We sell replacement parts for vans with a 2.3 litre four-cylinder diesel. When the turbocharger fails, the exhaust manifold is often cracked too, so garages want both in one delivery, ready to bolt on.

1. Volume: 20,000 a year. Aim for a factory cost below $250 each.
2. Air: 0.15 kg/s at 1.5 bar of boost. Exhaust arrives at up to 830 °C and 2.5 bar.
3. Boost must build from low engine speed and be adjustable while driving. The van offers a regulated vacuum line (up to 0.85 bar) and 12 V. If the control supply fails, boost must fall, not rise.
4. Cylinder head: four ports in a row at 92 mm pitch. Each has two M8 studs set diagonally, 28 mm apart along the row and 64 mm across it; the diagonal is mirrored at one end port.
5. Existing pipes: exhaust with an 85 mm V-band clamp; air hoses of 60 mm (in) and 40 mm (out); recirculation pipe, 25 mm bore, on two M8 at 70 mm.
6. Engine oil: feed at 2 to 5 bar through an M10x1 banjo bolt; return pipe of 14 mm bore on two M6 at 38 mm.
7. Room: nothing may stand further than 240 mm from the head face.
8. Mass: below 12 kg, because the head studs carry it all.
9. We are a foundry with a machine shop and presses. We pour no nickel alloys and have no furnace for heat treating aluminium.

**Design reasoning**

**What the air demand asks of the rotor**

Compressing air from 1 to 2.5 bar takes at least 1005 × 293 × (2.5^0.286 − 1) = 88 kJ/kg. A 50 mm compressor wheel at 170,000 rpm has a tip speed of 445 m/s, and 445² is 198 kJ/kg, which leaves room for slip and losses. Its 37 mm inlet, less a 12 mm hub, has 962 mm² of area, so 0.15 kg/s enters at about 130 m/s. The turbine wheel is 44 mm across. I take 1 N m between the wheels, which is 18 kW at that speed.

The other loads are modest. Gas at 2.5 bar on the 109 mm turbine joint pushes with 2.3 kN, or 390 N on each of six M6 bolts. Heat is the harder problem.

**Lying along the head, in one casting**

From air inlet to exhaust outlet the machine is about 223 mm long. Set square to the head, behind a collector 83 mm deep, it would stand over 300 mm out, against 240 allowed. So the rotor runs beside the row of ports, 19 degrees off it. The furthest point is then about 227 mm from the head.

A separate manifold would be easier to cast, but it needs two more flanges, a set of bolts and another joint in 830 °C gas. I cast manifold and turbine housing together in silicon-molybdenum ductile iron. The casting bolts to the head and carries everything else. Its stud holes are 10 mm for M8 studs, because the iron grows more than the head.

The compressor housing is aluminium A356. Iron would weigh 2.7 times as much and gain nothing on the cold side.

**Boost at low speed: turning vanes**

A fixed turbine with a bypass valve is cheaper. But if it is small enough to spin up early, it must throw gas away at full load. Ten vanes round the wheel use all the gas at both ends: nearly closed they speed up a small flow, and open they let the full flow through.

An electric actuator would need a motor, gears and electronics beside hot iron. The cost aim decides for a bought vacuum unit. Its 70 mm diaphragm gives 3,850 mm² × 0.085 N/mm² = 327 N. Its spring takes 130 N with the vanes open and 190 N with them closed, so at least 327 − 190 = 137 N remain.

The rod moves 24.3 mm and turns a 40 mm lever through 35 degrees. On a 23 mm lever, high friction could ask an estimated 178 N at the rod. A spring that beats it would need as much, and closing the vanes against both would take 2 × 178 = 356 N, more than the diaphragm's 327. At 40 mm, friction asks only 178 × 23 / 40 = 102 N. A fork inside turns the unison ring by 9.5 degrees, and its slots swing all vanes together by 31.5 degrees. Vacuum closes the vanes and the spring opens them, so losing vacuum should lower the boost. A tab on the ring meets a fixed pin in the open position, which keeps the vane tails 1.8 mm from the wheel. A stop screw in the outer lever's path sets the least flow.

**Room for hot parts to grow**

The vanes sit in a stainless cartridge: a vane ring, a cover disc and three spacers between them. It heats sooner and grows more than the iron. Only the ring's lip is clamped, between the two housings. The lip has 0.5 mm of radial room, and the cover disc hangs 0.5 mm above the housing's floor, so the floor can't press it onto the vanes.

The vanes are 6.95 mm high in a 7.15 mm passage. The unison ring runs on five rollers with 0.25 mm of radial play, because the vane ring carries them outward as it heats. Rubbing faces of ring, disc, rollers and unison ring are hard chromed, as no oil reaches them.

**Carrying an 8 mm shaft at 170,000 rpm**

The journals run at 71 m/s. Ball bearings would lose less power, but cost more than a bronze sleeve. The sleeve has two lands with centres 26 mm apart, 0.03 mm of clearance inside and 0.08 mm outside. A dowel stops it turning, so the outer film only damps. Four shallow grooves through each land flush the inner film with cool oil.

A sintered bronze thrust bearing stands between a hardened collar and a hardened sleeve, with 0.06 mm of axial play. Split rings seal both ends of the shaft. Spent oil falls through a cored sump to the 14 mm drain.

**Wheels the foundry can't pour**

With no nickel alloy and no heat treatment for aluminium, the foundry could cast the turbine wheel only in stainless steel such as 316 and the compressor wheel in untreated A356. I estimate 330 MPa at the turbine's hub and 200 MPa at the compressor's bore at full speed, and neither metal bears that.

So both wheels are bought. The turbine wheel is investment cast in nickel alloy 713C, which yields at about 500 MPa at 870 °C, or 500 / 330 = 1.5 times the stress. The compressor wheel is cast in aluminium 354 and heat treated. It yields at about 280 MPa when cold, or 280 / 200 = 1.4 times the stress.

**Making 20,000 a year**

- The two iron housings are sand cast on cores. They need draft, core prints at the mouths and stock on sealing faces.
- The compressor housing is cast in a metal die on sand cores, parted at the top of its rim.
- Vanes and rod end are metal injection moulded, since their shapes would take much milling. They need blunt edges.
- Levers, fork, unison ring and bracket are blanked from strip, which keeps each to one thickness. Pins and spacers are cold headed.
- Collar, sleeves, rollers, bush and seal plate are turned from bar. The shaft is forged and finish ground after welding.

The two wheels are bought to drawing. The actuator, bolts, nuts, washers, dowels, O-rings, split rings and clips are bought in standard sizes. The turbine joint has thick A286 washers, which bridge housing and flange. The flange stands 0.15 mm proud, so the washers press it down.

**Order of assembly**

1. Press the bush into the bearing housing, pass the adjusting shaft and fork through, and weld on the outer lever.
2. Fit dowels, journal bearing and then the dowel that stops it turning, collar, thrust bearing, sleeve, deflector, seal plate and circlip.
3. Add the heat shield and pass the welded rotor through. Fit the compressor wheel and its nut, and balance this core.
4. Build the vane cartridge on the bench and seat it in the turbine housing. Lower the core onto it, where a dowel clocks the two, and bolt down.
5. Set the stop screw. Fit the compressor housing, then bracket and actuator, and clip the rod end to its pin.

**Check against the brief**

1. Cost: not costed, so below $250 isn't shown. Castings, machining and suppliers' quotes must be summed at 20,000 a year. The single hot casting, vacuum unit, bronze sleeve and blanked linkage serve it; the two bought wheels add to it.
2. Air flow and boost in 830 °C gas: to be tested. The wheels yield at 1.5 and, cold, 1.4 times the estimated stress. The second must be worked out again at running heat, and their burst speed, creep and fatigue need trials. The 304 and 316 vane parts and their coating are to be tested at that heat. Hard chrome softens above about 400 °C, so a coating that stays hard must be chosen first.
3. Boost from low speed: to be tested. Adjustable: met by layout, though high friction could ask an estimated 102 N of the actuator's 137. Boost falls without vacuum: to be tested. The spring opens the vanes with at least 130 N, against the 102 N that high friction could ask.
4. Head: met, 92 mm pitch and all eight studs, 28 by 64 mm apart and mirrored at one end port.
5. Pipes: sizes met, with an 85 mm V-band flange, 60 and 40 mm hose seats, and a 25 mm recirculation bore with M8 threads at 70 mm. Where the van's pipes end isn't in the brief and must be measured on a van.
6. Oil connections: met, with an M10x1 feed, a 14 mm drain and two M6 at 38 mm. The bearing's hottest film is estimated near 180 °C, which is to be tested. Oil flow and film heat at 2 and 5 bar are still to be worked out.
7. Room: met, about 227 mm of 240.
8. Mass: met, 10 kg against 12.

Two more points stay open. Play at the rollers may cost up to 2.3 mm of rod stroke when the direction reverses. If the van's boost control can't absorb that, the rollers' fit must change. And the large casting has thick places, at the tongue and round the wheel, that may freeze cut off from their feeders, so the first castings must be sectioned or X-rayed, and feeders or chills added wherever cavities show.

design.py (build123d, millimetres) builds the pieces and their assembly, and ends with product, the parts list, where each made piece names the folder of its shop programs. Its other words: bodies: what moves as one, the first standing still; joins: how the copies of a body hold; joints: a tree, each at 0 in the pose drawn; holds_by: the pair that keeps a setting, or hand, or load; flexible: thin and springy; stops: copies that meet at the end of a range; loops: pins that close a linkage; order: each copy with the way it comes from, and how far; show: about six seconds of the product at work; stands: false if it is held, hung or bolted down; mounted: what a wall, door or bench holds; along: threaded on before the wire is fixed; part_of: the larger machine; yearly: how many are made in a year; spec: the ratings, loads, sizes and flows of such a product. Part 1 of 2:

FILE: design.py
"""Variable-geometry turbocharger, its turbine housing cast in one with the exhaust manifold."""
from functools import cache
from math import asin, atan2, cos, degrees, hypot, radians, sin, tan

from build123d import *

# Levels along the rotor are measured from the turbine housing's rim. An outline is a list of corners, (x, y) or (x, y, radius).
RIM_HEIGHT = 216
IRON_WALL, IRON_STOCK, CORE_STOCK, ALLOY_STOCK, DRAFT, PRINT_L = 5, 2.5, 2, 1.5, 2, 20
PITCH = {5: 0.8, 6: 1, 8: 1.25, 10: 1}  # the M10 ports are fine threads
SLIP, RUN, HOT_RUN, PRESS = 0.1, 0.05, 0.08, 0.025  # locating fit, running fits in oil and in exhaust gas, press fit
GAP, PLAY, EDGE = 0.1, 0.3, 0.3  # a small gap; the end play of stamped and headed pieces; the chamfer at a bore's mouth

# Manifold, in a plane whose x leaves the head face and whose y runs along it
LEAN, HEAD_CENTRE = 19, (142.5, 72, -29.5)  # far enough back to leave 10 of air to the compressor housing
PORT_PITCH, PORT_FLANGE, PORT_FLANGE_T = 92, (69, 51), 14
STUD_AT, STUD_HOLE, STUD_EAR_R, NUT_SEAT = (14, 32), 10, 10, (21.5, -12)  # for the cylinder head's M8 studs and flange nuts, with room to grow hot
COLLECTOR_HALF, COLLECTOR_EDGE = 19, 17
COLLECTOR = [(40, 166), (-24.5, 166, 30), (-77.5, 71.5, 100), (-83.5, -10, 100), (-62.5, -131, 35), (-24.5, -166, 25), (40, -166), (40, -110), (-17, -110, 10),
             (-17, -74, 10), (40, -74), (40, -18), (-32, -18, 16), (-32, 18, 16), (40, 18), (40, 74), (-17, 74, 10), (-17, 110, 10), (40, 110)]
# Webs between the ports: half their section, and the centres of their notches
WEB, WEBS = [(11.5, 4, 3), (18.5, 4, 4), (23.5, 10.5), (28, 10.5)], ((1.5, -PORT_PITCH), (-13.5, 0), (1.5, PORT_PITCH))
GUSSET_T, GUSSET = 11, [(-30.5, -158.5), (-12, -181), (-5, -175.5), (-3, -158.5)]
EGR_AT, EGR_ANGLE, EGR_T, EGR_DRAFT, EGR_NECK = (-48.5, -158), 223, 18, 8, (54, 35)
EGR_FLANGE = [(63, 0, 10), (0, 24.5, 24), (-63, 0, 10), (0, -24.5, 24)]  # narrow enough for a socket on the stud beside it
EGR_BORE, EGR_HOLES = 25, 70  # recirculation pipe flange, two M8
SENSOR_AT, SENSOR_ANGLE, SENSOR_D, SENSOR_L = (-46.5, 171), 130, 18, 28

# Turbine housing
RIM_R, RIM_T, RIM_FACE_R, LOBE_R, LOBE_BLEND = 61.5, 20, 68.5, 7.5, 18
HOT_BOLT_R, HOT_BOLTS = 60.5, (0, 57, 123, 180, 237, 303)
# Ducts: angle or x, from and to across, from and to in z, corner radius, and how far the outer wall leans in
SCROLL = [(90, 20, 80, -63, -11, 20), (120, 20, 77.5, -62, -11, 20), (150, 20, 75, -60.5, -11, 20), (180, 20, 72.5, -58, -11, 19.5),
          (210, 20, 70, -55, -11, 19), (240, 20, 67.5, -52.5, -11, 18), (270, 20, 65, -51, -11, 17), (300, 20, 62.5, -50, -11, 16),
          (330, 20, 59.5, -49, -11, 15), (360, 20, 56.5, -48, -11, 14), (390, 20, 54.5, -47.5, -11, 13), (415, 20, 53, -47, -11, 12)]
NECK = [(0, *SCROLL[0][1:]), (25, 21, 81, -65.5, -10, 17), (50, 24, 83.5, -69, -8, 14), (75, 36, 86.5, -74, -3, 13), (100, 55, 88, -78, -4, 13)]
SCROLL_ROOM = [(90, 31, 75, -58, -20.5, 15), (135, 31, 71, -56, -20.5, 15), (180, 31, 67.5, -53, -20.5, 14.5), (225, 31, 63.5, -48.5, -20.5, 13.5),
               (270, 32, 60, -46, -20.5, 12), (315, 35, 56, -44, -20.5, 9.5), (360, 38, 51.5, -40, -20.5, 6), (395, 40, 49.5, -35, -20.5, 4)]
NECK_ROOM = [(0, *SCROLL_ROOM[0][1:]), (25, 34, 76, -60.5, -20.5, 14), (50, 34, 78.5, -64, -16, 12), (75, 43.5, 81.5, -69, -8, 10), (98, 60.5, 83.5, -72, -9, 9)]
HOT_TONGUE_AT, HOT_TONGUE_R = (25, 39), 12  # blunts the tongue between neck and scroll
VBAND_AT, VBAND_TILT = (5.5, -14, -94), (-21, -14.5, 0)
VBAND_R, VBAND_LIP, VBAND_FLANK, VBAND_NECK_R, VBAND_L, VBAND_BORE, VBAND_RECESS = 42.5, 4.5, 20, 37.5, 13, 67, 6  # for an 85 mm V-band clamp
VBAND_PLACE = Location(VBAND_AT, VBAND_TILT)
CONE = [(Pos(0, 0, -36), 51), (Location((-1, -1.5, -55), (-4, -3, 0)), 46.5), (VBAND_PLACE * Pos(3.5, -1, 18), 38), (VBAND_PLACE * Pos(2, -1.5, 8), 37)]
CONE_ROOM = [(Pos(3, -3, -46), 27), (Location((1, -3, -56), (-4, -3, 0)), 34), (VBAND_PLACE * Pos(2.5, -0.5, 18), 31.5), (VBAND_PLACE * Pos(0, 0, 3), 30)]
LUG_AT, LUG_R, LUG_T, LUG_LEDGE = (21.5, -74, -39.5), 14.5, 17, 9
LUG_EYE = [(-17, -12), (19, -12), (13, 13, 12), (-14, 13, 12)]
# The lug's two shoulders, and the pad that is milled to a ledge: place, plan and edge radius
LUG_FEET = [((15, -11, -9.5), (21, 14, 5), 3), ((-15, -4, -10), (10, 13, 4), 2), ((3, -6.5, -7.5), (35, 23, 2), 1.5)]
COVE_Z, COVE_D, COVE_DEPTH, COVE_ARC = -11.5, 12, 1.5, (249, 289)  # the rim steps back above the front of the scroll
PIP_AT, PIP_D = (-34, -65, -6.5), 11
STAY_AT, STAY_D, STAY_RIB = (43.5, 32, -79), 12.5, (22, 6)
PRY_X, PRY_NOTCH, PRY_SLOT = -2.5, (13, 5.5), (8, 5, 1.5)

# Bearing housing
FLANGE_R, FLANGE_T, WAIST_R, WAIST_FLARE = 54.5, 6, 21, (29, 20)
JOINT_Z, PLATE_Z, PLATE_R, PLATE_T, PLATE_STEPS = 37, 35.5, 62.5, 4, ((45, 31.5), (51.5, 34))
PAD_Y, PAD_W, PAD_H, PAD_T, DRAIN_DUCT = -46, 51, 28.5, 9, (24, 36, 4)
WASHER_SEAT, PLATE_SEAT_R = (51.5, 4), 55
PROUD = 0.15  # both flanges stand out of their recesses, so that the washers squeeze them and the vane ring's lip; the washers are drawn level
DRAIN_Z, DRAIN_D, DRAIN_HOLES, DRAIN_CHAMFER = 13, 14, 38, 0.4  # oil drain flange, two M6 at 38
FEED_Y, FEED_Z, FEED_BOSS_D, FEED_D, THRUST_FEED_R = 32, 16, 18, 4, 15.5  # oil feed for an M10x1 banjo bolt
SPIGOT_R, DIFFUSER_Z, RECESS_R, RECESS_Z = 55, 47, 26, 45.5
NOSE_R, NOSE_Z, STEP_R, SKIRT_R, SKIRT_LEAD, CHAMBER_ROUND = 18, -16.5, 25, 51.5, 0.5, 1  # the vane levers' chamber lies between step and skirt
THRUST_Z, THRUST_BORE, COLLAR_ROOM, SHOULDER_Z, SEAL_BORE = 30, 42, (24, 2.5), -5, 12
SUMP_W, SUMP = 14, [(-36, 8), (-36, 24, 3), (-18, 24, 3), (-18, 34), (-11, 34), (-11, -11.5), (-14, -11.5), (-22, -1, 3)]  # y, z
SLINGER_R, SLINGER_Z = 13, (-11.5, -6.5)
CORD, O_GROOVE, SPIGOT_RING_Z, PLATE_RING_Z = 2, (2.7, 1.5), 43.8, 2.5  # O-rings and their grooves
O_LEAD, O_LEAD_ANGLE, O_LEAD_ROUNDS = 0.6, 20, (0.2, 1)  # lead-ins to ISO 3601-2 for the seal plate's O-ring, at the bore's mouth and under the circlip's groove
CLIP_Z, CLIP_T, CLIP_D, CLIP_GROOVE, CLIP_BEVEL = 40, 1.6, 44.2, (45, 1.3), 15  # a bevelled circlip wedges seal plate and thrust bearing tight
DOWEL_D, DOWEL_L, DOWEL_IN, DOWEL_HOLE = 3, 8, 6, 7
HOT_SOCKET, COLD_SOCKET = (3.4, 2.1), (3.2, 4.5)  # blind holes for the dowels' free ends
THRUST_DOWELS_AT, THRUST_DOWEL_L = ((15.5, 0), (17.5, 150)), 12  # unlike radii, so the thrust bearing fits one way only; the long first one keys the deflector
KEY_AT, KEY_D, KEY_L, KEY_IN, KEY_SLOT = (34, 272), 4, 18, 6.5, (2, 4)  # this dowel clocks the core to the vane ring, in a radial slot that lets the ring grow

# Compressor housing, from its joint face
COLD_R, COLD_RIM_T, COLD_LOBE_R = 69.5, 19.5, 9.5
COLD_BOLT_R, COLD_BOLTS = 68.5, (31, 121, 211, 301)
VOLUTE = [(105, 25, 53, -1, 33, 11, 1.5), (150, 25, 55, -1, 37, 13, 1.5), (195, 25, 58.5, -1, 40.5, 15, 1.5), (240, 25, 62, -1, 43, 16, 1.5), (285, 25, 63, -1, 45.5, 16, 1.5),
          (330, 25, 63, -1, 47.5, 17, 1.5), (370, 25, 63, -1, 49.5, 17.5, 1.5), (410, 25, 64, -1, 50.5, 18, 1.5), (450, 24, 65, -1, 51.5, 19, 1.5)]
DISCHARGE = [(0, *VOLUTE[-1][1:]), (-22, 24, 65.5, 1, 52.5, 19.5, 1), (-44, 24, 66, 7, 54, 20), (-65, 24, 66, 12, 54, 20)]
VOLUTE_ROOM = [(150, 34, 51, 8, 28, 8), (195, 33, 54, 8, 35, 10), (240, 32.5, 57, 8, 38.5, 11), (285, 32, 58, 8, 41, 12), (330, 30.5, 58, 8, 43.5, 13),
               (370, 29.5, 58.5, 8, 45.5, 13.5), (410, 29, 59, 8, 46, 14), (450, 29, 59.5, 8, 46, 14.5)]
DISCHARGE_ROOM = [(0, *VOLUTE_ROOM[-1][1:]), (-22, 29, 60.5, 15, 48, 15), (-45, 28.5, 61.5, 16.5, 49.5, 16), (-66, 28.5, 61.5, 16.5, 49.5, 16)]
SHELF = [(0, 0), (41, 0), (41, 17.5, 3), (27, 17.5, 10), (27, 32), (0, 32)]  # carries the diffuser's wall under the volute to 1.64 wheel radii
TONGUE_AT, TONGUE_R = (-14, 42.5, 8), 10  # blunts the tongue
OUTLET_AT, OUTLET_D, OUTLET_BORE, OUTLET_L, OUTLET_BEAD = (-83, 45, 33), 40, 34, 18, (1.3, 6)  # for a 40 mm hose
INLET_R, INLET_TOP, INLET_SEAT, INLET_LEAD, INLET_BORE_R, THROAT_Z = 30, 74, 17, (1.5, 6.5), 25.5, 34  # for a 60 mm hose
DIFFUSER_GAP, FEEDER_R = 3.5, 12  # the inlet is cast with a narrow bore, so that it feeds the throat
POSTS, POST_D, POST_TOP, POST_RIB_HALF, POST_RIB_TOPS = ((-18.5, -70), (-64.5, 0)), 19.5, 54.5, 7, (40, 36)
LEDGE, LEDGE_T = [(7, -62), (11, -76, 3), (21, -81, 3), (38, -64), (30, -55)], 4.5
LEDGE_BOSSES = (((17.5, -70), 11.5, 4.5), ((26.5, -68), 5, 1.5))
COLD_DOWEL = (0, 58.75)

# Rotor and bearings
BLADE_ROOT_R, TIP_GAP, AXIAL_PLAY, QUILL_FIT, COLLAR_BORE = 0.6, 0.4, 0.06, 5.015, 5.04
JOURNAL_D, QUILL_D, QUILL_ROUND, SHAFT_HEAD_D, SHAFT_HEAD_L, WELD_Z, SHAFT_L, THREAD_L = 8, 5, 0.2, 11.6, 9, -17, 95, 10
WELD_PILOT_D, WELD_PILOT_L, WELD_SOCKET_L = 6, 1.5, 2.5  # centres the wheel inside a ring seam; the hollow behind it holds back the heat
BEARING_D, BEARING_L, BEARING_LAND, BEARING_WAIST, BEARING_RELIEF, BEARING_HOLE, BEARING_HOLES = 14, 32.5, 6.5, 1, 8.8, 2.5, (8.5, 24)
INNER_FILM, OUTER_FILM, BEARING_PIN_HOLE = 0.03, 0.08, 3.2  # the bearing is semi-floating: a dowel keeps it from turning, and the outer film damps it
BEARING_BROACH = 6.1  # a square whose corners cut four grooves along each land, which flush the inner film with cool oil
THRUST_T, THRUST_PORT, THRUST_WAY, THRUST_GAP = 4, 3, 2, (16, 10)
# A thrust pad's oil groove, and the step at whose end the film builds its pressure: offset, width, reach and depth
THRUST_PADS, THRUST_CUTS = 6, ((0, 1, 7.5, 0.4), (1.5, 3, 7, 0.02))
COLLAR_D, COLLAR_T, COLLAR_HUB_D, ROOT_R = 17, 2, 8.4, 0.8
SLEEVE_D, SLEEVE_L, PLATE_BORE, PLATE_BOSS, PLATE_RECESS = 9.3, 9, 10, (14, 7.8), (17.5, 4)  # the boss clears the lugs of the squeezed circlip
RING_W, COLD_RING_T, COLD_GROOVE, COLD_RING_Z = 0.8, 1.2, (1.3, 1), 6.2
HOT_RING_T, HOT_GROOVE, HOT_RING_Z = 2, (2.1, 1), 2.5  # wide enough for a grinding wheel
SHEET_T, DISH_ROUND = 0.5, 2
DEFLECTOR, SHIELD = (5.5, 8, 17, 20.8, 3), (6.6, 17.5, 21.5, STEP_R, 3)  # dishes: radii of hole, crown, foot and rim, and height
DEFLECTOR_HOLES = [(6, 0, -13), (3.4, THRUST_DOWELS_AT[0][0], 0)]  # drain and key: diameter, x, y
TURBINE_R, EXDUCER_R, TURBINE_BLADES, TURBINE_L, TURBINE_NOSE_R, TURBINE_DISC = 22, 19, 9, 31, 6.5, (-1.7, -3.1)
NOSE_FLATS, NOSE_HEX_L = 11, 5  # a socket holds the rotor here while its nut is tightened
WHEEL_R, INDUCER_R, WHEEL_BLADES, WHEEL_L, WHEEL_NOSE_R, WHEEL_DISC, SHROUD_R = 25, 18.5, 6, 24, 6, 1, 8
WHEEL_BACK = [(5, -3), (17, 0, 10), (WHEEL_R, 0)]  # the cone relieves the bore at speed
# Camber: levels of foot, bend and free edge, and the edge's wrap per mm of radius, so that a blade's fibres run radially
TURBINE_CAMBER, WHEEL_CAMBER, SPLITTER = (0, -18, -24, -0.6), (-1, 15, 20, 0.6), 0.55
# Blade sections: distance from the axis, thickness and backsweep
TURBINE_BLADE, WHEEL_BLADE = [(4, 2.8, 0), (13, 1.7, 0), (23, 1.3, 0)], [(3, 2.1, 0), (11, 1.4, 0), (18, 1.15, 1.8), (27, 1.2, 7.5)]

# Vane cartridge
CARTRIDGE_Z, CARTRIDGE_R, GROWTH = -14, 43, 0.5  # the stainless cartridge outgrows the iron when hot
VANE_RING_T, VANE_RING_BORE_R, VANE_RING_LIP = 6, 22.6, (FLANGE_R - GROWTH, 2)  # the turbine bolts clamp the lip between the two housings
NOZZLE_GAP, COVER_T, PILOT_R, PILOT_ROUND = 7.15, 4, 23, 3  # the cover disc is centred by a pilot that shrouds the wheel
VANES, PIVOT_R, VANE_H, VANE_ANGLE, STEM_D, STEM_FLATS = 10, 31, 6.95, 35, 4, 3
VANE_NOSE, VANE_TAIL, VANE_T = (-10, 0.8), (11.5, 0.4), 2.8  # closed, each tail overlaps the next nose
PLATE, ARM_L, ARM_HUB_D, ARM_W, ARM_SLOT = 2, 13.5, 9, 3, 5
UNISON_R, DRIVE_R, DRIVE_PIN_D, DRIVE_TENON = (41, 50.5), 46, 5, 4
ROLLER_D, ROLLER_FLANGE, ROLLER_BORE, ROLLER_PIN_HEAD, ROLLERS = 12, (14.5, 1), 4, (6.5, 1.2), range(20, 360, 72)  # each midway between two levers
ROLLER_PLAY = 0.25  # the vane ring heats first, and carries the rollers out toward the unison ring
OPEN_STOP_AT, OPEN_TAB = (38, 60), (5, 5)  # a tab of the unison ring meets a bare roller pin, so that the vanes can't reach the wheel
SPACER_R, SPACER_D, SPACERS, HOT_DOWEL_AT = 39, 5, (78, 190, 302), (33, 20)  # each spacer in the lee of a vane's pivot
TENON_D, TENON_HOLE, RIVET_D, RIVET_SINK = 3, 3.1, 4.4, 5  # the rivet heads stay below the faces that levers and vanes sweep

# Vane linkage
CONTROL_R, CONTROL_ANGLE, CONTROL_D, CONTROL_TENON, BUSH_D, BUSH_FLANGE_D, BUSH_BOSS = 34, 200, 7, 5.5, 11, 13, (20, 6.5)
FORK_Z, FORK_L, FORK_W, FORK_OPEN = -10, 15, 14, 12  # with the vanes open the fork stands so many degrees off the radius
LEVER_Z, LEVER_L, LEVER_W, LEVER_T, LEVER_RISE, LEVER_CRANK, STROKE = 8, 40, 12.5, 3, 4.5, 30, 24.3  # long enough for the spring to beat high friction
PIN_D, PIN_TENON, PIN_COLLAR, PIN_HEAD, PIN_TOP = 5, 4, (7, 4), (6, 1.6), 9.3
ECLIP_D, ECLIP_T, ECLIP_GROOVE = 9, 0.7, 4  # DIN 6799 4
EYE_D, EYE_T, SHANK_W, ROD_END_L, BARREL_D, BARREL_L, ROD_GRIP = 17, 3, 8, 62, 10, 16, 8
STOP_X, STOP_Z, STOP_LUG, STOP_LUG_Y, STOP_L = -53.9, 13.5, 10, (8, 15), 20
BRACKET_Y, BRACKET_T, BRACKET_BOLTS, BRACKET_PAD = 75, 4, ((-9, 46), (16, 46)), 15
BRACKET = [(-111, 4, 8), (-12, 4, 8), (-12, 34, 12), (27, 34, 6), (27, 56, 6), (-111, 56, 6)]  # cut away for a socket on the oil feed
CAN_D, CAN_L, CAN_STUDS, CAN_STUD_L, ROD_L, ROD_HOLE, M6_CLEAR = 80, 58, 62, 13, 68, 16, 6.6  # vacuum actuator
SCREEN, SCREEN_T, SCREEN_LIP, SCREEN_TURN = [(-36, 46), (36, 46), (36, 8, 8), (-36, -33, 9)], 1, 62, 30  # shields the can from the scroll
WASHER_D, WASHER_T = 17, 3  # DIN 7349 M6


def polar(r, angle):
    return r * cos(radians(angle)), r * sin(radians(angle))


def lead_in(z):
    """The corners of a rounded cone that leads an O-ring from a face at z into the seal plate's bore."""
    r, end = THRUST_BORE / 2, z - O_LEAD / tan(radians(O_LEAD_ANGLE))
    return [(r + O_LEAD, z, O_LEAD_ROUNDS[0]), (r, end, O_LEAD_ROUNDS[1])]


MANIFOLD = Plane(HEAD_CENTRE, x_dir=(cos(radians(LEAN)), 0, sin(radians(LEAN))), z_dir=(0, -1, 0))


def facing(at, angle):
    """A face that stands square on the manifold's plane."""
    way = MANIFOLD.x_dir.rotate(Axis.Y, -angle)
    return Plane(MANIFOLD.from_local_coords(at), x_dir=MANIFOLD.z_dir.cross(way), z_dir=way)


HEAD, EGR, SENSOR = facing((0, 0), 0), facing(EGR_AT, EGR_ANGLE), facing(SENSOR_AT, SENSOR_ANGLE)
VBAND = Plane(Location(VBAND_AT, VBAND_TILT) * Rot(180, 0, 0))
LUG = Plane(LUG_AT, x_dir=MANIFOLD.x_dir, z_dir=-MANIFOLD.y_dir)
LUG_FLOOR, LUG_WALLS = Plane(LUG_AT, LUG.z_dir, LUG.y_dir).offset(-LUG_LEDGE), [(-22, LUG_R), (0, LUG_R), (0, -25)]
OUTLET = Plane(OUTLET_AT, x_dir=(0, 1, 0), z_dir=(-1, 0, 0))
PAD, FEED = Plane((0, PAD_Y, DRAIN_Z), (1, 0, 0), (0, -1, 0)), Plane((0, FEED_Y, FEED_Z), (1, 0, 0), (0, 1, 0))
STAY, PRY = Plane(STAY_AT, z_dir=(0, 0, -1)), Plane((PRY_X, -FLANGE_R, -1.5 - PRY_SLOT[1] / 2), (1, 0, 0), (0, -1, 0))
PORTS = [(k - 1.5) * PORT_PITCH for k in range(4)]
STUDS = [(v + side * hand * STUD_AT[0], side * STUD_AT[1]) for v, hand in zip(PORTS, (-1, 1, 1, 1)) for side in (1, -1)]
NOZZLE_Z = CARTRIDGE_Z - VANE_RING_T - NOZZLE_GAP
FLOOR_Z = NOZZLE_Z - COVER_T - GROWTH  # the cover disc hangs free, also while the cartridge heats ahead of the iron
HOT_DOWEL, KEY, THRUST_DOWELS = polar(*HOT_DOWEL_AT), polar(*KEY_AT), [polar(*at) for at in THRUST_DOWELS_AT]
BEARING_PIN = Plane((0, -BEARING_RELIEF / 2 - 2 * GAP, DRAIN_Z), (1, 0, 0), (0, -1, 0))  # its tip; it is pressed in through the drain
SEATS = [(FLANGE_R, CARTRIDGE_Z - VANE_RING_LIP[1]), (CARTRIDGE_R + GROWTH, NOZZLE_Z)]
EXDUCER_Z = CONE_ROOM[0][0].position.Z
BORE_R, COLD_BORE_R = EXDUCER_R + TIP_GAP, INDUCER_R + TIP_GAP
ROOF_Z = DIFFUSER_Z + DIFFUSER_GAP - JOINT_Z
COLLAR_Z = THRUST_Z - COLLAR_T - AXIAL_PLAY / 2
SLEEVE_Z = THRUST_Z + THRUST_T + AXIAL_PLAY / 2
WHEEL_Z = SLEEVE_Z + SLEEVE_L - WHEEL_BACK[0][1]
SEAL_PLATE_Z = THRUST_Z + THRUST_T + SHEET_T
ARM_Z = CARTRIDGE_Z + RUN  # a lever carries its vane before the vane's end meets the cover disc
ROLLER_R, ROLLER_L, ROLLER_PIN_D = UNISON_R[0] - ROLLER_D / 2 - ROLLER_PLAY, PLATE + PLAY + ROLLER_FLANGE[1], ROLLER_BORE - HOT_RUN
ROLLER_PINS = [*[polar(ROLLER_R, a) for a in ROLLERS], polar(*OPEN_STOP_AT)]
CONTROL = polar(CONTROL_R, CONTROL_ANGLE)
# The vanes are drawn open, and the outer lever half its swing from the middle
LEVER_SWING = degrees(asin(STROKE / 2 / LEVER_L))
RING_OPEN, RING_SHUT = (a - degrees(asin(CONTROL_R / DRIVE_R * sin(radians(a)))) for a in (FORK_OPEN, FORK_OPEN - 2 * LEVER_SWING))
ARM_OPEN, ARM_SHUT = (a + degrees(asin(PIVOT_R / ARM_L * sin(radians(a)))) for a in (RING_OPEN, RING_SHUT))
ROD_X, PIN_Y = CONTROL[0] - LEVER_L * cos(radians(LEVER_SWING)), CONTROL[1] - STROKE / 2

PIN_Z = LEVER_Z + LEVER_RISE + LEVER_T
ROD_Z = PIN_Z + PIN_COLLAR[1] + GAP + EYE_T / 2
ECLIP_Z = PIN_COLLAR[1] + EYE_T + PLAY
CLIP_FLOOR = CLIP_Z - 2 * GAP
TURBINE_WALL_Z, WHEEL_WALL_Z = NOZZLE_Z + TIP_GAP - WELD_Z, JOINT_Z + ROOF_Z - TIP_GAP - WHEEL_Z
VANE_Z = NOZZLE_Z + (NOZZLE_GAP - VANE_H) / 2
STEM_TOP = ARM_Z - VANE_Z

PIVOTS = [CONTROL_ANGLE + (k + 0.5) * 360 / VANES for k in range(VANES)]
DRIVE_AT = polar(DRIVE_R, CONTROL_ANGLE + RING_OPEN)
CRANK_X = 8  # the lever has risen to its full height where it meets the stop screw
# The rim of the screw's flat end, 2 from its axis, meets the lever's slanting edge
STOP_Y = CONTROL[1] + (CONTROL[0] - STOP_X + 2) * tan(radians(LEVER_SWING)) + LEVER_W / 2 / cos(radians(LEVER_SWING))
CAN_STUD_X = (ROD_X - CAN_STUDS / 2, ROD_X + CAN_STUDS / 2)

# Turned faces, as (radius, z)
RING_LEAD = [(SEAL_BORE / 2, NOSE_Z + 1), (SEAL_BORE / 2 + 0.5, NOSE_Z)]
HOT_END = [(NOSE_R, NOSE_Z), (SHIELD[2] - 2 * GAP, CARTRIDGE_Z),  # this cone centres the heat shield
           (FLANGE_R - SKIRT_LEAD, CARTRIDGE_Z), (FLANGE_R - SLIP / 2, CARTRIDGE_Z + 2 * SKIRT_LEAD), (FLANGE_R - SLIP / 2, PROUD)]
CHAMBER = [(STEP_R, NOSE_Z), (STEP_R, -FLANGE_T, CHAMBER_ROUND), (SKIRT_R, -FLANGE_T, CHAMBER_ROUND), (SKIRT_R, NOSE_Z)]
COLD_END = [(SPIGOT_R - 0.6, DIFFUSER_Z), (SPIGOT_R - SLIP / 2, DIFFUSER_Z - 0.6), (SPIGOT_R - SLIP / 2, JOINT_Z + PLATE_T, 0.5), (PLATE_R - 0.2, JOINT_Z + PLATE_T), (PLATE_R - 0.2, JOINT_Z - PROUD)]
THRUST_SEAT = [(RECESS_R, DIFFUSER_Z), (RECESS_R, RECESS_Z), *lead_in(RECESS_Z), (THRUST_BORE / 2, THRUST_Z), (COLLAR_ROOM[0] / 2, THRUST_Z),
               (COLLAR_ROOM[0] / 2, THRUST_Z - COLLAR_ROOM[1]), (BEARING_D / 2, THRUST_Z - COLLAR_ROOM[1])]
CLIP_LEAD = [(CLIP_GROOVE[0] / 2, CLIP_FLOOR), *lead_in(CLIP_FLOOR), (THRUST_BORE / 2, CLIP_FLOOR - CORD)]
CLIP_ROOM = [(0, CLIP_FLOOR - CORD), *reversed(CLIP_LEAD), (CLIP_GROOVE[0] / 2, CLIP_FLOOR + CLIP_GROOVE[1]),
             (0, CLIP_FLOOR + CLIP_GROOVE[1] + CLIP_GROOVE[0] / 2 * tan(radians(CLIP_BEVEL)))]
COLD_INSIDE = [(PLATE_R, 0), (PLATE_R, PLATE_T), (SPIGOT_R + 0.6, PLATE_T), (SPIGOT_R, PLATE_T + 1.2), (SPIGOT_R, ROOF_Z), (COLD_BORE_R, ROOF_Z, SHROUD_R), (COLD_BORE_R, THROAT_Z), (INLET_BORE_R, INLET_TOP)]
INLET_OUTSIDE = [(INLET_R - INLET_LEAD[0], INLET_TOP), (INLET_R, INLET_TOP - INLET_LEAD[1]), (INLET_R, INLET_TOP - INLET_SEAT, 0.5), (INLET_R + 3, INLET_TOP - INLET_SEAT)]
SHAFT = [(QUILL_D / 2 - 0.5, SHAFT_L), (QUILL_D / 2, SHAFT_L - 0.5), (QUILL_D / 2, SHAFT_L - THREAD_L), (QUILL_FIT / 2, SHAFT_L - THREAD_L - 1), (QUILL_FIT / 2, COLLAR_Z - WELD_Z, QUILL_ROUND),
         ((JOURNAL_D - INNER_FILM) / 2, COLLAR_Z - WELD_Z), ((JOURNAL_D - INNER_FILM) / 2, SHAFT_HEAD_L, ROOT_R), (SHAFT_HEAD_D / 2, SHAFT_HEAD_L), (SHAFT_HEAD_D / 2, 0)]
WELD_SOCKET = [(WELD_PILOT_D / 2 + EDGE, 0), (WELD_PILOT_D / 2, EDGE), (WELD_PILOT_D / 2, WELD_SOCKET_L)]
COLLAR = [(COLLAR_HUB_D / 2, SLEEVE_Z - COLLAR_Z), (COLLAR_HUB_D / 2, COLLAR_T, ROOT_R), (COLLAR_D / 2, COLLAR_T), (COLLAR_D / 2, 0)]
SLEEVE = [(SLEEVE_D / 2, SLEEVE_L), (SLEEVE_D / 2, COLLAR_T, ROOT_R), (COLLAR_D / 2, COLLAR_T), (COLLAR_D / 2, 0)]
SEAL_PLATE_OUTSIDE = [PLATE_BOSS, (PLATE_BOSS[0], CLIP_Z - SEAL_PLATE_Z), ((THRUST_BORE - SLIP) / 2, CLIP_Z - SEAL_PLATE_Z), ((THRUST_BORE - SLIP) / 2, 0)]
SEAL_PLATE_INSIDE = [(PLATE_RECESS[0], 0), PLATE_RECESS, (PLATE_BORE / 2 + 0.5, PLATE_RECESS[1]), (PLATE_BORE / 2, PLATE_RECESS[1] + 1), (PLATE_BORE / 2, PLATE_BOSS[1])]
ROLLER = [(ROLLER_D / 2, 0), (ROLLER_D / 2, ROLLER_L - ROLLER_FLANGE[1]), (ROLLER_FLANGE[0] / 2, ROLLER_L - ROLLER_FLANGE[1]), (ROLLER_FLANGE[0] / 2, ROLLER_L)]
ROLLER_PIN = [(0, ROLLER_L + PLAY + ROLLER_PIN_HEAD[1]), (ROLLER_PIN_HEAD[0] / 2, ROLLER_L + PLAY + ROLLER_PIN_HEAD[1]), (ROLLER_PIN_HEAD[0] / 2, ROLLER_L + PLAY),
              (ROLLER_PIN_D / 2, ROLLER_L + PLAY), (ROLLER_PIN_D / 2, 0), (TENON_D / 2, 0)]
SPACER = [(TENON_D / 2, 0), (SPACER_D / 2, 0), (SPACER_D / 2, NOZZLE_GAP), (TENON_D / 2, NOZZLE_GAP)]
DRIVE_PIN = [(0, FORK_Z - ARM_Z + 1), (DRIVE_PIN_D / 2 - 1, FORK_Z - ARM_Z + 1), (DRIVE_PIN_D / 2, FORK_Z - ARM_Z),  # the cone finds the fork
             (DRIVE_PIN_D / 2, 0), (DRIVE_TENON / 2, 0), (DRIVE_TENON / 2, -PLATE), (0, -PLATE)]
BUSH = [(BUSH_D / 2 - 0.3, LEVER_Z + FLANGE_T - PLAY), ((BUSH_D + PRESS) / 2, LEVER_Z + FLANGE_T - 1.2), ((BUSH_D + PRESS) / 2, 0), (BUSH_FLANGE_D / 2, 0), (BUSH_FLANGE_D / 2, FORK_Z + PLATE + FLANGE_T + GAP)]
CONTROL_SHAFT = [(0, LEVER_Z + LEVER_T - FORK_Z), (CONTROL_TENON / 2, LEVER_Z + LEVER_T - FORK_Z), (CONTROL_TENON / 2, LEVER_Z - FORK_Z), ((CONTROL_D - HOT_RUN) / 2, LEVER_Z - FORK_Z),
                 ((CONTROL_D - HOT_RUN) / 2, PLATE), (CONTROL_TENON / 2, PLATE), (CONTROL_TENON / 2, 0), (0, 0)]
LEVER_PIN = [(0, PIN_TOP), (PIN_D / 2, PIN_TOP), (PIN_D / 2, PIN_COLLAR[1]), (PIN_COLLAR[0] / 2, PIN_COLLAR[1]), (PIN_COLLAR[0] / 2, 0), (PIN_TENON / 2, 0), (PIN_TENON / 2, -LEVER_T)]

# Tapped holes: face, places, thread, depth
HOT_TAPS = [(Plane.XY, [polar(HOT_BOLT_R, a) for a in HOT_BOLTS], 6, 11), (EGR, [(-EGR_HOLES / 2, 0), (EGR_HOLES / 2, 0)], 8, 10),
            (LUG, [(0, 0)], 8, LUG_T + 3), (SENSOR, [(0, 0)], 10, 12), (STAY, [(0, 0)], 6, 9)]
CORE_TAPS = [(PAD, [(-DRAIN_HOLES / 2, 0), (DRAIN_HOLES / 2, 0)], 6, PAD_T + 3), (FEED, [(0, 0)], 10, 10),
             (Plane((STOP_X, STOP_LUG_Y[1], STOP_Z), z_dir=(0, 1, 0)), [(0, 0)], 5, 10)]
COLD_TAPS = [(Plane.YX, [polar(COLD_BOLT_R, a)[::-1] for a in COLD_BOLTS], 6, 14.5), (Plane.XY.offset(POST_TOP), POSTS, 8, 16),
             (Plane((0, BRACKET_Y, -JOINT_Z), (0, 0, 1), (0, 1, 0)), [p[::-1] for p in BRACKET_BOLTS], 6, 13.5)]
ROD_END_TAPS = [(Plane((0, ROD_END_L, 0), z_dir=(0, 1, 0)), [(0, 0)], 6, 10)]
DRAIN_MOUTHS = [((0, 0), DRAIN_D), *[(at, 6) for at in CORE_TAPS[0][1]]]
# Oil ways of the thrust bearing: face, diameter, depth. The housing's bore closes the outer end of the long one
THRUST_WAYS = [(Plane((0, THRUST_FEED_R, 0), z_dir=(0, 0, -1)), THRUST_PORT, THRUST_T / 2), (Plane((0, THRUST_BORE / 2, THRUST_T / 2), z_dir=(0, 1, 0)), THRUST_WAY, 17)]


def outline(corners):
    with BuildSketch() as sketch:
        with BuildLine():
            Polyline(*[c[:2] for c in corners], close=True)
        make_face()
        for x, y, radius in [c for c in corners if len(c) > 2]:
            fillet(sketch.vertices().sort_by_distance((x, y))[0], radius)
    return sketch.sketch


def turned(corners):
    """An outline of (radius, z) revolved about z."""
    with BuildPart() as part:
        with BuildSketch(Plane.XZ):
            add(outline(corners))
        revolve(axis=Axis.Z)
    return part.part


def ring(inner_r, outer_r, z0, z1):
    return turned([(inner_r, z0), (outer_r, z0), (outer_r, z1), (inner_r, z1)])


def groove(r, z, width, depth):
    return ring(r - depth, r + 1, z, z + width)


def duct(rows, straight=False):
    """A loft round the rotor, or straight along x."""
    with BuildPart() as part:
        for at, a0, a1, z0, z1, corner, *lean in rows:
            with BuildSketch(Plane.YZ.offset(at) if straight else Plane.XZ.rotated((0, 0, at))):
                add(outline([(a0, z0, corner), (a1, z0, corner), (a1 - sum(lean), z1, corner), (a0, z1, corner)]))
        loft()
    return part.part


def funnel(circles):
    with BuildPart() as part:
        for place, r in circles:
            with BuildSketch(place * Rot(0, 0, 75)):
                Circle(r)
        loft()
    return part.part


def boss(d, length, edge=1.5):
    """A drafted boss, its end face at z = 0."""
    return turned([(0, 0), (d / 2, 0, edge), (d / 2 + length * tan(radians(DRAFT)), -length), (0, -length)])


def tapped(taps):
    """The room of tapped holes: the thread, two more pitches of the tap drill, and its point."""
    holes = []
    for face, places, d, depth in taps:
        r, deep = (d - PITCH[d]) / 2, depth + 2 * PITCH[d]
        hole = turned([(0, 1), (d / 2, 1), (d / 2, -depth), (r, -depth), (r, -deep), (0, -deep - 0.6 * r)])
        holes += [face * Pos(*at) * hole for at in places]
    return holes


def drilled(d, depth):
    return turned([(0, 1), (d / 2, 1), (d / 2, -depth), (0, -depth - 0.3 * d)])


def sunk(r):
    """The room of a 90 degree countersink."""
    return turned([(0, 0), (r, 0), (0, -r)])


def lobed(r, bolt_r, angles, lobe_r, blend):
    with BuildSketch() as sketch:
        with Locations(Rot(0, 0, angles[0])):
            Circle(r)
        with Locations(*[Pos(*polar(bolt_r, a)) * Rot(0, 0, a + 180) for a in angles]):
            Circle(lobe_r)
        fillet(sketch.vertices(), blend)
    return sketch.sketch


def collector(wall, end):
    with BuildPart() as part:
        with BuildSketch():
            add(outline(COLLECTOR))
            if wall:
                offset(amount=-wall, kind=Kind.INTERSECTION)
        extrude(amount=COLLECTOR_HALF - wall, both=True)
        fillet(part.edges().filter_by(Plane.XY).filter_by(lambda e: e.center().X < 30), COLLECTOR_EDGE - wall)
        split(bisect_by=Plane.YZ.offset(end), keep=Keep.BOTTOM)
    return MANIFOLD * part.part


def flange(plan, thickness, back_draft):
    """A flange that stands across the mould's parting, drafted both ways."""
    front, half = IRON_STOCK + 1, PORT_FLANGE[1]
    sides = [(half, front - half * tan(radians(DRAFT))), (half, half * tan(radians(back_draft)) - thickness)]
    with BuildPart() as part:
        extrude(plan, thickness + 1, both=True)
        with BuildSketch(Plane.YZ):
            add(outline([(0, front), *sides, (0, -thickness), *[(-y, z) for y, z in sides[::-1]]]))
        extrude(amount=2 * PORT_PITCH, both=True, mode=Mode.INTERSECT)
        fillet(part.edges().filter_by(lambda e: e.bounding_box().max.Z < 0 and abs(e.center().Y) > 1), 2)
    return part.part


def lug_foot(at, plan, edge):
    with BuildPart() as part:
        with BuildSketch(Plane(LUG.from_local_coords(at), LUG.x_dir, LUG.y_dir)):
            RectangleRounded(*plan)
        extrude(amount=-2 * LUG_R, taper=-DRAFT)
        fillet(part.edges().group_by(Axis.Y)[0], edge)
    return part.part

@cache
def turbine_casting():
    """The outside of the turbine housing and its manifold, with machining stock."""
    with BuildSketch() as ports:
        with Locations(*[(v, 0) for v in PORTS]):
            SlotOverall(*PORT_FLANGE)
        with Locations(*[Pos(x, y) * Rot(0, 0, -90 if y > 0 else 90) for x, y in STUDS]):
            Circle(STUD_EAR_R)
        for side, blend in ((-1, 8), (0, 30)):  # the wide blend lets the ears leave the sand
            corners = ports.vertices().filter_by(lambda v: any(abs(hypot(v.X - x, v.Y - y) - STUD_EAR_R) < 0.01 for x, y in STUDS))
            fillet(corners.group_by(lambda v: round(abs(v.Y)))[side], blend)
    with BuildPart() as egr_flange:
        add(flange(outline(EGR_FLANGE), EGR_T, EGR_DRAFT))
        with BuildSketch():
            SlotOverall(*EGR_NECK)
        extrude(amount=4 - 2 * EGR_T)
        fillet(egr_flange.edges(Select.NEW), 2)
    with BuildPart() as web:
        with BuildSketch(Plane.YZ):
            add(outline(WEB + [(r, -z, *rest) for r, z, *rest in WEB[::-1]]))
        revolve(axis=Axis.Z, revolution_arc=180)
    with BuildPart() as gusset:
        extrude(outline(GUSSET), GUSSET_T / 2, both=True)
        fillet(gusset.edges().filter_by(Plane.XY), 4)
    with BuildPart() as manifold:
        add(collector(0, -PORT_FLANGE_T / 2))
        for body, blend in ((duct(NECK, straight=True), 20), (SENSOR * boss(SENSOR_D, SENSOR_L), 5), (HEAD * flange(ports.sketch, PORT_FLANGE_T, DRAFT), 2)):
            add(body)
            fillet(manifold.edges(Select.NEW), blend)
        for body in (EGR * egr_flange.part, MANIFOLD * gusset.part, *[MANIFOLD * Pos(*at) * web.part for at in WEBS]):
            add(body)
    shoulder, *feet = (lug_foot(*sizes) for sizes in LUG_FEET)
    with BuildPart() as lug:
        with BuildSketch(LUG.offset(IRON_STOCK)):
            add(outline(LUG_EYE))
        extrude(amount=-LUG_T - IRON_STOCK)
        fillet(lug.edges().group_by(Axis(LUG.location))[0], 1)
    with BuildPart() as cove:
        with BuildSketch(Plane.XY.offset(COVE_Z)):
            SlotArc(Edge.make_circle(RIM_R + COVE_D / 2 - COVE_DEPTH, Plane.XY, *COVE_ARC), COVE_D)
        extrude(amount=-RIM_T)
        fillet(cove.edges().group_by(Axis.Z)[-1], COVE_D / 2 - 1)
    with BuildPart() as rim:
        with BuildSketch(Plane.XY.offset(IRON_STOCK)):
            add(lobed(RIM_R, HOT_BOLT_R, HOT_BOLTS, LOBE_R, LOBE_BLEND))
        extrude(amount=-RIM_T - IRON_STOCK)
        add(cove.part, mode=Mode.SUBTRACT)
        fillet(rim.edges(Select.NEW).sort_by(Axis.Z)[-1], 4)
        fillet(rim.faces().sort_by(Axis.Z)[0].edges(), 3)
    with BuildPart() as part:
        add(duct(SCROLL))
        for body, blend in ((shoulder, 3), (rim.part, 2), (funnel(CONE), 6), (Plane(PIP_AT, z_dir=(0, -1, 0)) * boss(PIP_D, 16), 2)):
            add(body)
            fillet(part.edges(Select.NEW).sort_by(Axis.Y)[0], blend)
        add([*feet, lug.part, STAY * boss(STAY_D, 25, 0.5)])
        with BuildSketch(Plane(STAY_AT, (-STAY_AT[0], -STAY_AT[1], 0)).offset(3)), Locations((STAY_RIB[0] / 2, 0)):
            SlotOverall(*STAY_RIB)
        extrude(amount=STAY_RIB[0], taper=-DRAFT)
        add(ring(0, SCROLL[0][1] + 20, CONE[0][0].position.Z - 1, -1))
        add(VBAND * turned([(0, IRON_STOCK), (VBAND_R + 2, IRON_STOCK), (VBAND_R + 2, -VBAND_LIP - 2), (VBAND_NECK_R - 4, -VBAND_L - 2), (0, -VBAND_L - 2)]))
        add(manifold.part)
    return part.part


@cache
def turbine_core():
    """The gas passages as cast, with a print at each mouth."""
    ((chamber_r, ledge_z), (seat_r, _)), s = SEATS, IRON_STOCK
    roof = SCROLL_ROOM[0][4] - 1.5
    with BuildPart() as part:
        add(collector(IRON_WALL, PRINT_L))
        add(EGR * ring(0, EGR_BORE / 2, -2 * EGR_T, PRINT_L))
        add(duct(NECK_ROOM, straight=True))
        add(duct(SCROLL_ROOM))
        add(turned([(0, PRINT_L), (chamber_r - s, PRINT_L), (chamber_r - s, ledge_z + s, 3), (seat_r - s, ledge_z + s), (seat_r - s, roof), (seat_r + s, roof),
                    (seat_r + s, FLOOR_Z + s), (PILOT_R + s, FLOOR_Z + s, 2), (PILOT_R + s - 0.5, NOZZLE_Z + s), (BORE_R - s, NOZZLE_Z + s), (BORE_R - s, EXDUCER_Z - 1), (0, EXDUCER_Z - 1)]))
        add(Pos(*HOT_TONGUE_AT) * ring(0, HOT_TONGUE_R, FLOOR_Z - 1, roof))
        add(funnel(CONE_ROOM))
        add(VBAND * ring(0, VBAND_BORE / 2 - 2, 1.5 - VBAND_RECESS, PRINT_L))
    return part.part


def make_turbine_housing():
    flank_z = -VBAND_LIP - (VBAND_R - VBAND_NECK_R) * tan(radians(VBAND_FLANK))
    with BuildPart() as part:
        add(turbine_casting())
        add(turbine_core(), mode=Mode.SUBTRACT)
        # Cartridge seat
        add([ring(0, r, z, 2 * IRON_STOCK) for r, z in [(RIM_FACE_R, 0), *SEATS]], mode=Mode.SUBTRACT)
        add(turned([(0, 0), (CARTRIDGE_R + GROWTH, 0), (CARTRIDGE_R + GROWTH, FLOOR_Z), (PILOT_R, FLOOR_Z), (PILOT_R, NOZZLE_Z), (BORE_R, NOZZLE_Z, PILOT_ROUND),
                    (BORE_R, EXDUCER_Z - 1), (0, EXDUCER_Z - 1)]), mode=Mode.SUBTRACT)
        with Locations((PRY_X, -RIM_R, 0)):
            Box(PRY_NOTCH[0], 20, 2 * PRY_NOTCH[1], mode=Mode.SUBTRACT)
        # Head face and recirculation flange
        for face, length in ((HEAD, 4 * PORT_PITCH), (EGR, 2 * EGR_HOLES)):
            with BuildSketch(face):
                Rectangle(length, 3 * STUD_AT[1])
            extrude(amount=2 * IRON_STOCK, mode=Mode.SUBTRACT)
        with BuildSketch(HEAD), Locations(*STUDS):
            Circle(STUD_HOLE / 2)
        extrude(amount=-PORT_FLANGE_T, mode=Mode.SUBTRACT)
        with BuildSketch(HEAD.offset(NUT_SEAT[1])), GridLocations(0, 2 * NUT_SEAT[0] + STUD_AT[1], 1, 2):
            Rectangle(4 * PORT_PITCH, STUD_AT[1])
        extrude(amount=-4, mode=Mode.SUBTRACT)
        # V-band flange
        add(VBAND * turned([(0, -VBAND_RECESS), (VBAND_BORE / 2, -VBAND_RECESS), (VBAND_BORE / 2, 0), (VBAND_R, 0), (VBAND_R, -VBAND_LIP), (VBAND_NECK_R, flank_z),
                            (VBAND_NECK_R, -VBAND_L), (VBAND_R + 4, -VBAND_L), (VBAND_R + 4, 5), (0, 5)]), mode=Mode.SUBTRACT)
        # Two faces of the stay lug
        with BuildSketch(LUG_FLOOR):
            add(outline([*LUG_WALLS, (10, -25), (10, 25), (-22, 25)]))
        extrude(amount=2 * LUG_R, mode=Mode.SUBTRACT)
        add(tapped(HOT_TAPS), mode=Mode.SUBTRACT)
        add([SENSOR * drilled(FEED_D, SENSOR_L + 5), Pos(*HOT_DOWEL, FLOOR_Z) * drilled(DOWEL_D, DOWEL_HOLE)], mode=Mode.SUBTRACT)
    return part.part


@cache
def compressor_casting():
    """The outside of the compressor housing, with machining stock. The die parts at the top of the rim."""
    parting, s, r = Plane.XY.offset(COLD_RIM_T), ALLOY_STOCK, OUTLET_D / 2
    with BuildPart() as rim:
        with BuildSketch(parting):
            add(lobed(COLD_R, COLD_BOLT_R, COLD_BOLTS, COLD_LOBE_R, 12))
        extrude(amount=-COLD_RIM_T - s)
        draft(rim.faces().filter_by(GeomType.CYLINDER), parting, -DRAFT)
    with BuildPart() as part:
        add(duct(VOLUTE))
        for (x, y), top in zip(POSTS, POST_RIB_TOPS):
            with BuildSketch(Plane((x, y, 0), (-y, x, 0), (x, y, 0)).offset(-5.5)):
                add(outline([(-POST_RIB_HALF - 1, 5, 3), (POST_RIB_HALF + 1, 5, 3), (POST_RIB_HALF, top, 4), (-POST_RIB_HALF, top, 4)]))
            extrude(amount=-POST_D - 2)
            fillet(part.edges(Select.NEW), 4)
        add(rim.part)
        fillet(part.edges(Select.NEW).sort_by(SortBy.LENGTH)[-3:], 2)
        add(Pos(0, 0, INLET_TOP + s) * boss(2 * INLET_R + s, INLET_TOP, 1))
        fillet(part.edges(Select.NEW).sort_by(Axis.Y)[0], 3)
        add(duct(DISCHARGE, straight=True))
        add(OUTLET * turned([(0, 0), (r - 0.5, 0), (r + OUTLET_BEAD[0], -OUTLET_BEAD[1] / 2, 3), (r, -OUTLET_BEAD[1], 2), (r, -OUTLET_L - 1), (0, -OUTLET_L - 1)]))
        with BuildSketch(parting), Locations(*[(x, BRACKET_Y + s - BRACKET_PAD / 2) for x, _ in BRACKET_BOLTS]):
            RectangleRounded(BRACKET_PAD, BRACKET_PAD, 2)
        extrude(amount=-COLD_RIM_T - s, taper=DRAFT)
        with Locations(*POSTS):
            add(turned([(0, POST_TOP), (POST_D / 2 - 1, POST_TOP, 1), (POST_D / 2, COLD_RIM_T), (POST_D / 2 - 0.2, COLD_RIM_T - LEDGE_T, 1.5), (0, COLD_RIM_T - LEDGE_T)]))
        with BuildSketch(parting):
            add(outline(LEDGE))
        extrude(amount=-LEDGE_T, taper=DRAFT)
        fillet(part.edges(Select.NEW).group_by(Axis.Z)[0], 2)
        add([Pos(*at, COLD_RIM_T + high) * boss(d, high, 0.8) for at, d, high in LEDGE_BOSSES])
    return part.part


@cache
def compressor_core():
    """The air passages as cast, with a print at each mouth."""
    s = ALLOY_STOCK
    with BuildPart() as part:
        add(duct(VOLUTE_ROOM))
        add(duct(DISCHARGE_ROOM, straight=True))
        add(Pos(*TONGUE_AT) * ring(0, TONGUE_R, 0, 2 * TONGUE_R))
        add(turned(SHELF), mode=Mode.SUBTRACT)
        add([OUTLET * ring(0, OUTLET_BORE / 2, -OUTLET_L - 1, 0), OUTLET * ring(0, OUTLET_D / 2 + 4, 0, PRINT_L)])
        add(turned([(0, -PRINT_L), (SPIGOT_R - s - 1, -PRINT_L), (SPIGOT_R - s, ROOF_Z - s), (COLD_BORE_R - s, ROOF_Z - s, SHROUD_R + s),
                    (FEEDER_R, INLET_TOP - INLET_SEAT), (FEEDER_R - 1.5, INLET_TOP + PRINT_L), (0, INLET_TOP + PRINT_L)]))
    return part.part


def make_compressor_housing():
    with BuildPart() as part:
        add(compressor_casting())
        add(compressor_core(), mode=Mode.SUBTRACT)
        add(turned([(0, -5), (90, -5), (90, 0), *COLD_INSIDE, *INLET_OUTSIDE, (INLET_R + 3, INLET_TOP + 5), (0, INLET_TOP + 5)]), mode=Mode.SUBTRACT)
        with Locations((0, BRACKET_Y + 5, 0)):
            Box(2 * INLET_R, 10, 2.5 * COLD_RIM_T, mode=Mode.SUBTRACT)
        add(tapped(COLD_TAPS), mode=Mode.SUBTRACT)
        add(Pos(*COLD_DOWEL, PLATE_T) * Rot(180, 0, 0) * drilled(*COLD_SOCKET), mode=Mode.SUBTRACT)
    return part.part


@cache
def bearing_casting():
    """The outside of the bearing housing, with machining stock. The mould parts under the plate."""
    (r0, z0), (r1, z1) = PLATE_STEPS
    s, tip, top = CORE_STOCK, STOP_X - STOP_LUG / 2, STOP_Z + STOP_LUG / 2
    with BuildPart() as drain:
        with BuildSketch(), Locations((0, -WAIST_R)):
            RectangleRounded(*DRAIN_DUCT)
        extrude(amount=z1)
    with BuildPart() as stop_lug:
        with BuildSketch(Plane.XZ.offset(-STOP_LUG_Y[1])):
            add(outline([(0, 0), (0, top), (tip, top, 4), (tip, top - STOP_LUG, 4), (tip + STOP_LUG + 1, WASHER_SEAT[1]), (tip + STOP_LUG + 1, 0)]))
        extrude(amount=STOP_LUG_Y[1] - STOP_LUG_Y[0])
    feed_boss, bush_boss = FEED.offset(s) * ring(0, FEED_BOSS_D / 2, -FEED_Y, 0), Pos(*CONTROL, BUSH_BOSS[1]) * boss(*BUSH_BOSS, 0.5)
    with BuildPart() as part:
        add(turned([(0, NOSE_Z - s), (NOSE_R + s, NOSE_Z - s), (STEP_R + s, CARTRIDGE_Z - s), (STEP_R + s + 0.3, -FLANGE_T - s, 2), (SKIRT_R - s - 0.3, -FLANGE_T - s, 2),
                    (SKIRT_R - s, CARTRIDGE_Z - s), (FLANGE_R + s - 0.2, CARTRIDGE_Z - s), (FLANGE_R + s + 0.3, 1),
                    (WAIST_R, 3, 4), (WAIST_R, WAIST_FLARE[1], 8), (WAIST_FLARE[0], z0 - 1, 4), (r0, z0, 1.5), (r0 + 1, z1 - 0.3), (r1, z1, 1.5), (r1 + 1, PLATE_Z), (PLATE_R + s, PLATE_Z),
                    (PLATE_R + s - 0.3, JOINT_Z + PLATE_T + s), (SPIGOT_R + s + 0.3, JOINT_Z + PLATE_T + s, 2), (SPIGOT_R + s, DIFFUSER_Z + s), (0, DIFFUSER_Z + s)]))
        for body in (drain.part, feed_boss, bush_boss, stop_lug.part):
            add(body)
            fillet(part.edges(Select.NEW), 2)
        with BuildSketch(PAD.offset(s)), Locations((0, -DRAIN_Z - 1)):
            Rectangle(PAD_W, PAD_H + 1, align=(Align.CENTER, Align.MIN))
        extrude(amount=-PAD_T - s)
    return part.part


@cache
def bearing_core():
    """The oil sump as cast, with prints through the seal plate's bore and the drain."""
    r, floor = THRUST_BORE / 2 - CORE_STOCK, THRUST_Z + CORE_STOCK
    with BuildPart() as part:
        with BuildSketch(Plane.YZ):
            add(outline(SUMP))
        extrude(amount=SUMP_W / 2, both=True)
        fillet(part.edges().filter_by(Plane.YZ), 2)
        add(turned([(0, SLINGER_Z[0]), *[(SLINGER_R, z, 2) for z in SLINGER_Z], (0, SLINGER_Z[1])]))
        add(turned([(0, floor), (r, floor, 2), (r - 1, DIFFUSER_Z + PRINT_L), (0, DIFFUSER_Z + PRINT_L)]))
        add(PAD * ring(0, DRAIN_D / 2 - 1.5, -PAD_T - 3, PRINT_L))
    return part.part

def make_bearing_housing():
    with BuildPart() as part:
        add(bearing_casting())
        add(turned([*RING_LEAD, *HOT_END, (WASHER_SEAT[0], PROUD), WASHER_SEAT, (PLATE_R + 5, WASHER_SEAT[1]), (PLATE_R + 5, JOINT_Z - 4), (PLATE_SEAT_R, JOINT_Z - 4),
                    (PLATE_SEAT_R, JOINT_Z - PROUD), *reversed(COLD_END), *THRUST_SEAT, (BEARING_D / 2, SHOULDER_Z), (SEAL_BORE / 2, SHOULDER_Z)]), mode=Mode.INTERSECT)
        add(bearing_core(), mode=Mode.SUBTRACT)
        add([turned(CHAMBER), groove(SPIGOT_R, SPIGOT_RING_Z - O_GROOVE[0] / 2, *O_GROOVE), turned(CLIP_ROOM)], mode=Mode.SUBTRACT)
        # Oil drain and feed
        with BuildSketch(PAD), Locations((0, (PAD_H + 1) / 2 - DRAIN_Z)):
            Rectangle(PAD_W + 4, PAD_H + 1)
        extrude(amount=PAD_T, mode=Mode.SUBTRACT)
        add(FEED * ring(0, FEED_BOSS_D / 2 + 1, 0, 2 * CORE_STOCK), mode=Mode.SUBTRACT)
        add([PAD * drilled(DRAIN_D, DRAIN_D), FEED * drilled(FEED_D, FEED_Y), Pos(0, THRUST_FEED_R, THRUST_Z) * drilled(THRUST_PORT, THRUST_Z - FEED_Z)], mode=Mode.SUBTRACT)
        add(tapped(CORE_TAPS), mode=Mode.SUBTRACT)
        add([PAD * Pos(*at) * sunk(d / 2 + DRAIN_CHAMFER) for at, d in DRAIN_MOUTHS], mode=Mode.SUBTRACT)
        # Dowel holes, the bush's seat and the pry slot
        with Locations(*[(*at, THRUST_Z) for at in THRUST_DOWELS], (*COLD_DOWEL, JOINT_Z + PLATE_T)):
            add(drilled(DOWEL_D, DOWEL_HOLE), mode=Mode.SUBTRACT)
        add([BEARING_PIN * ring(0, DOWEL_D / 2, 0, DOWEL_L), Pos(*KEY, -FLANGE_T) * Rot(180, 0, 0) * drilled(KEY_D, DOWEL_HOLE),
             Pos(*CONTROL) * ring(0, BUSH_D / 2, -FLANGE_T, LEVER_Z)], mode=Mode.SUBTRACT)
        with BuildSketch(PRY):
            SlotOverall(*PRY_SLOT[:2])
        extrude(amount=-PRY_SLOT[2], mode=Mode.SUBTRACT)
    return part.part


def blade(sections, camber, share=1):
    foot, bend, edge, wrap = camber
    steps = [k / 6 for k in range(7)]
    with BuildPart() as part:
        for x, thickness, backsweep in sections:
            line = Edge.make_bezier((-backsweep, foot), (0, bend), (wrap * x, edge)).trim(0, share)
            with BuildSketch(Plane.YZ.offset(x)):
                with BuildLine():
                    left, right = (Spline(*[line @ t + (line % t).rotate(Axis.Z, side) * thickness / 2 for t in steps]) for side in (90, -90))
                    ThreePointArc(left @ 1, line @ 1 + line % 1 * thickness / 2, right @ 1)
                    Line(left @ 0, right @ 0)
                make_face()
        loft()
    return part.part
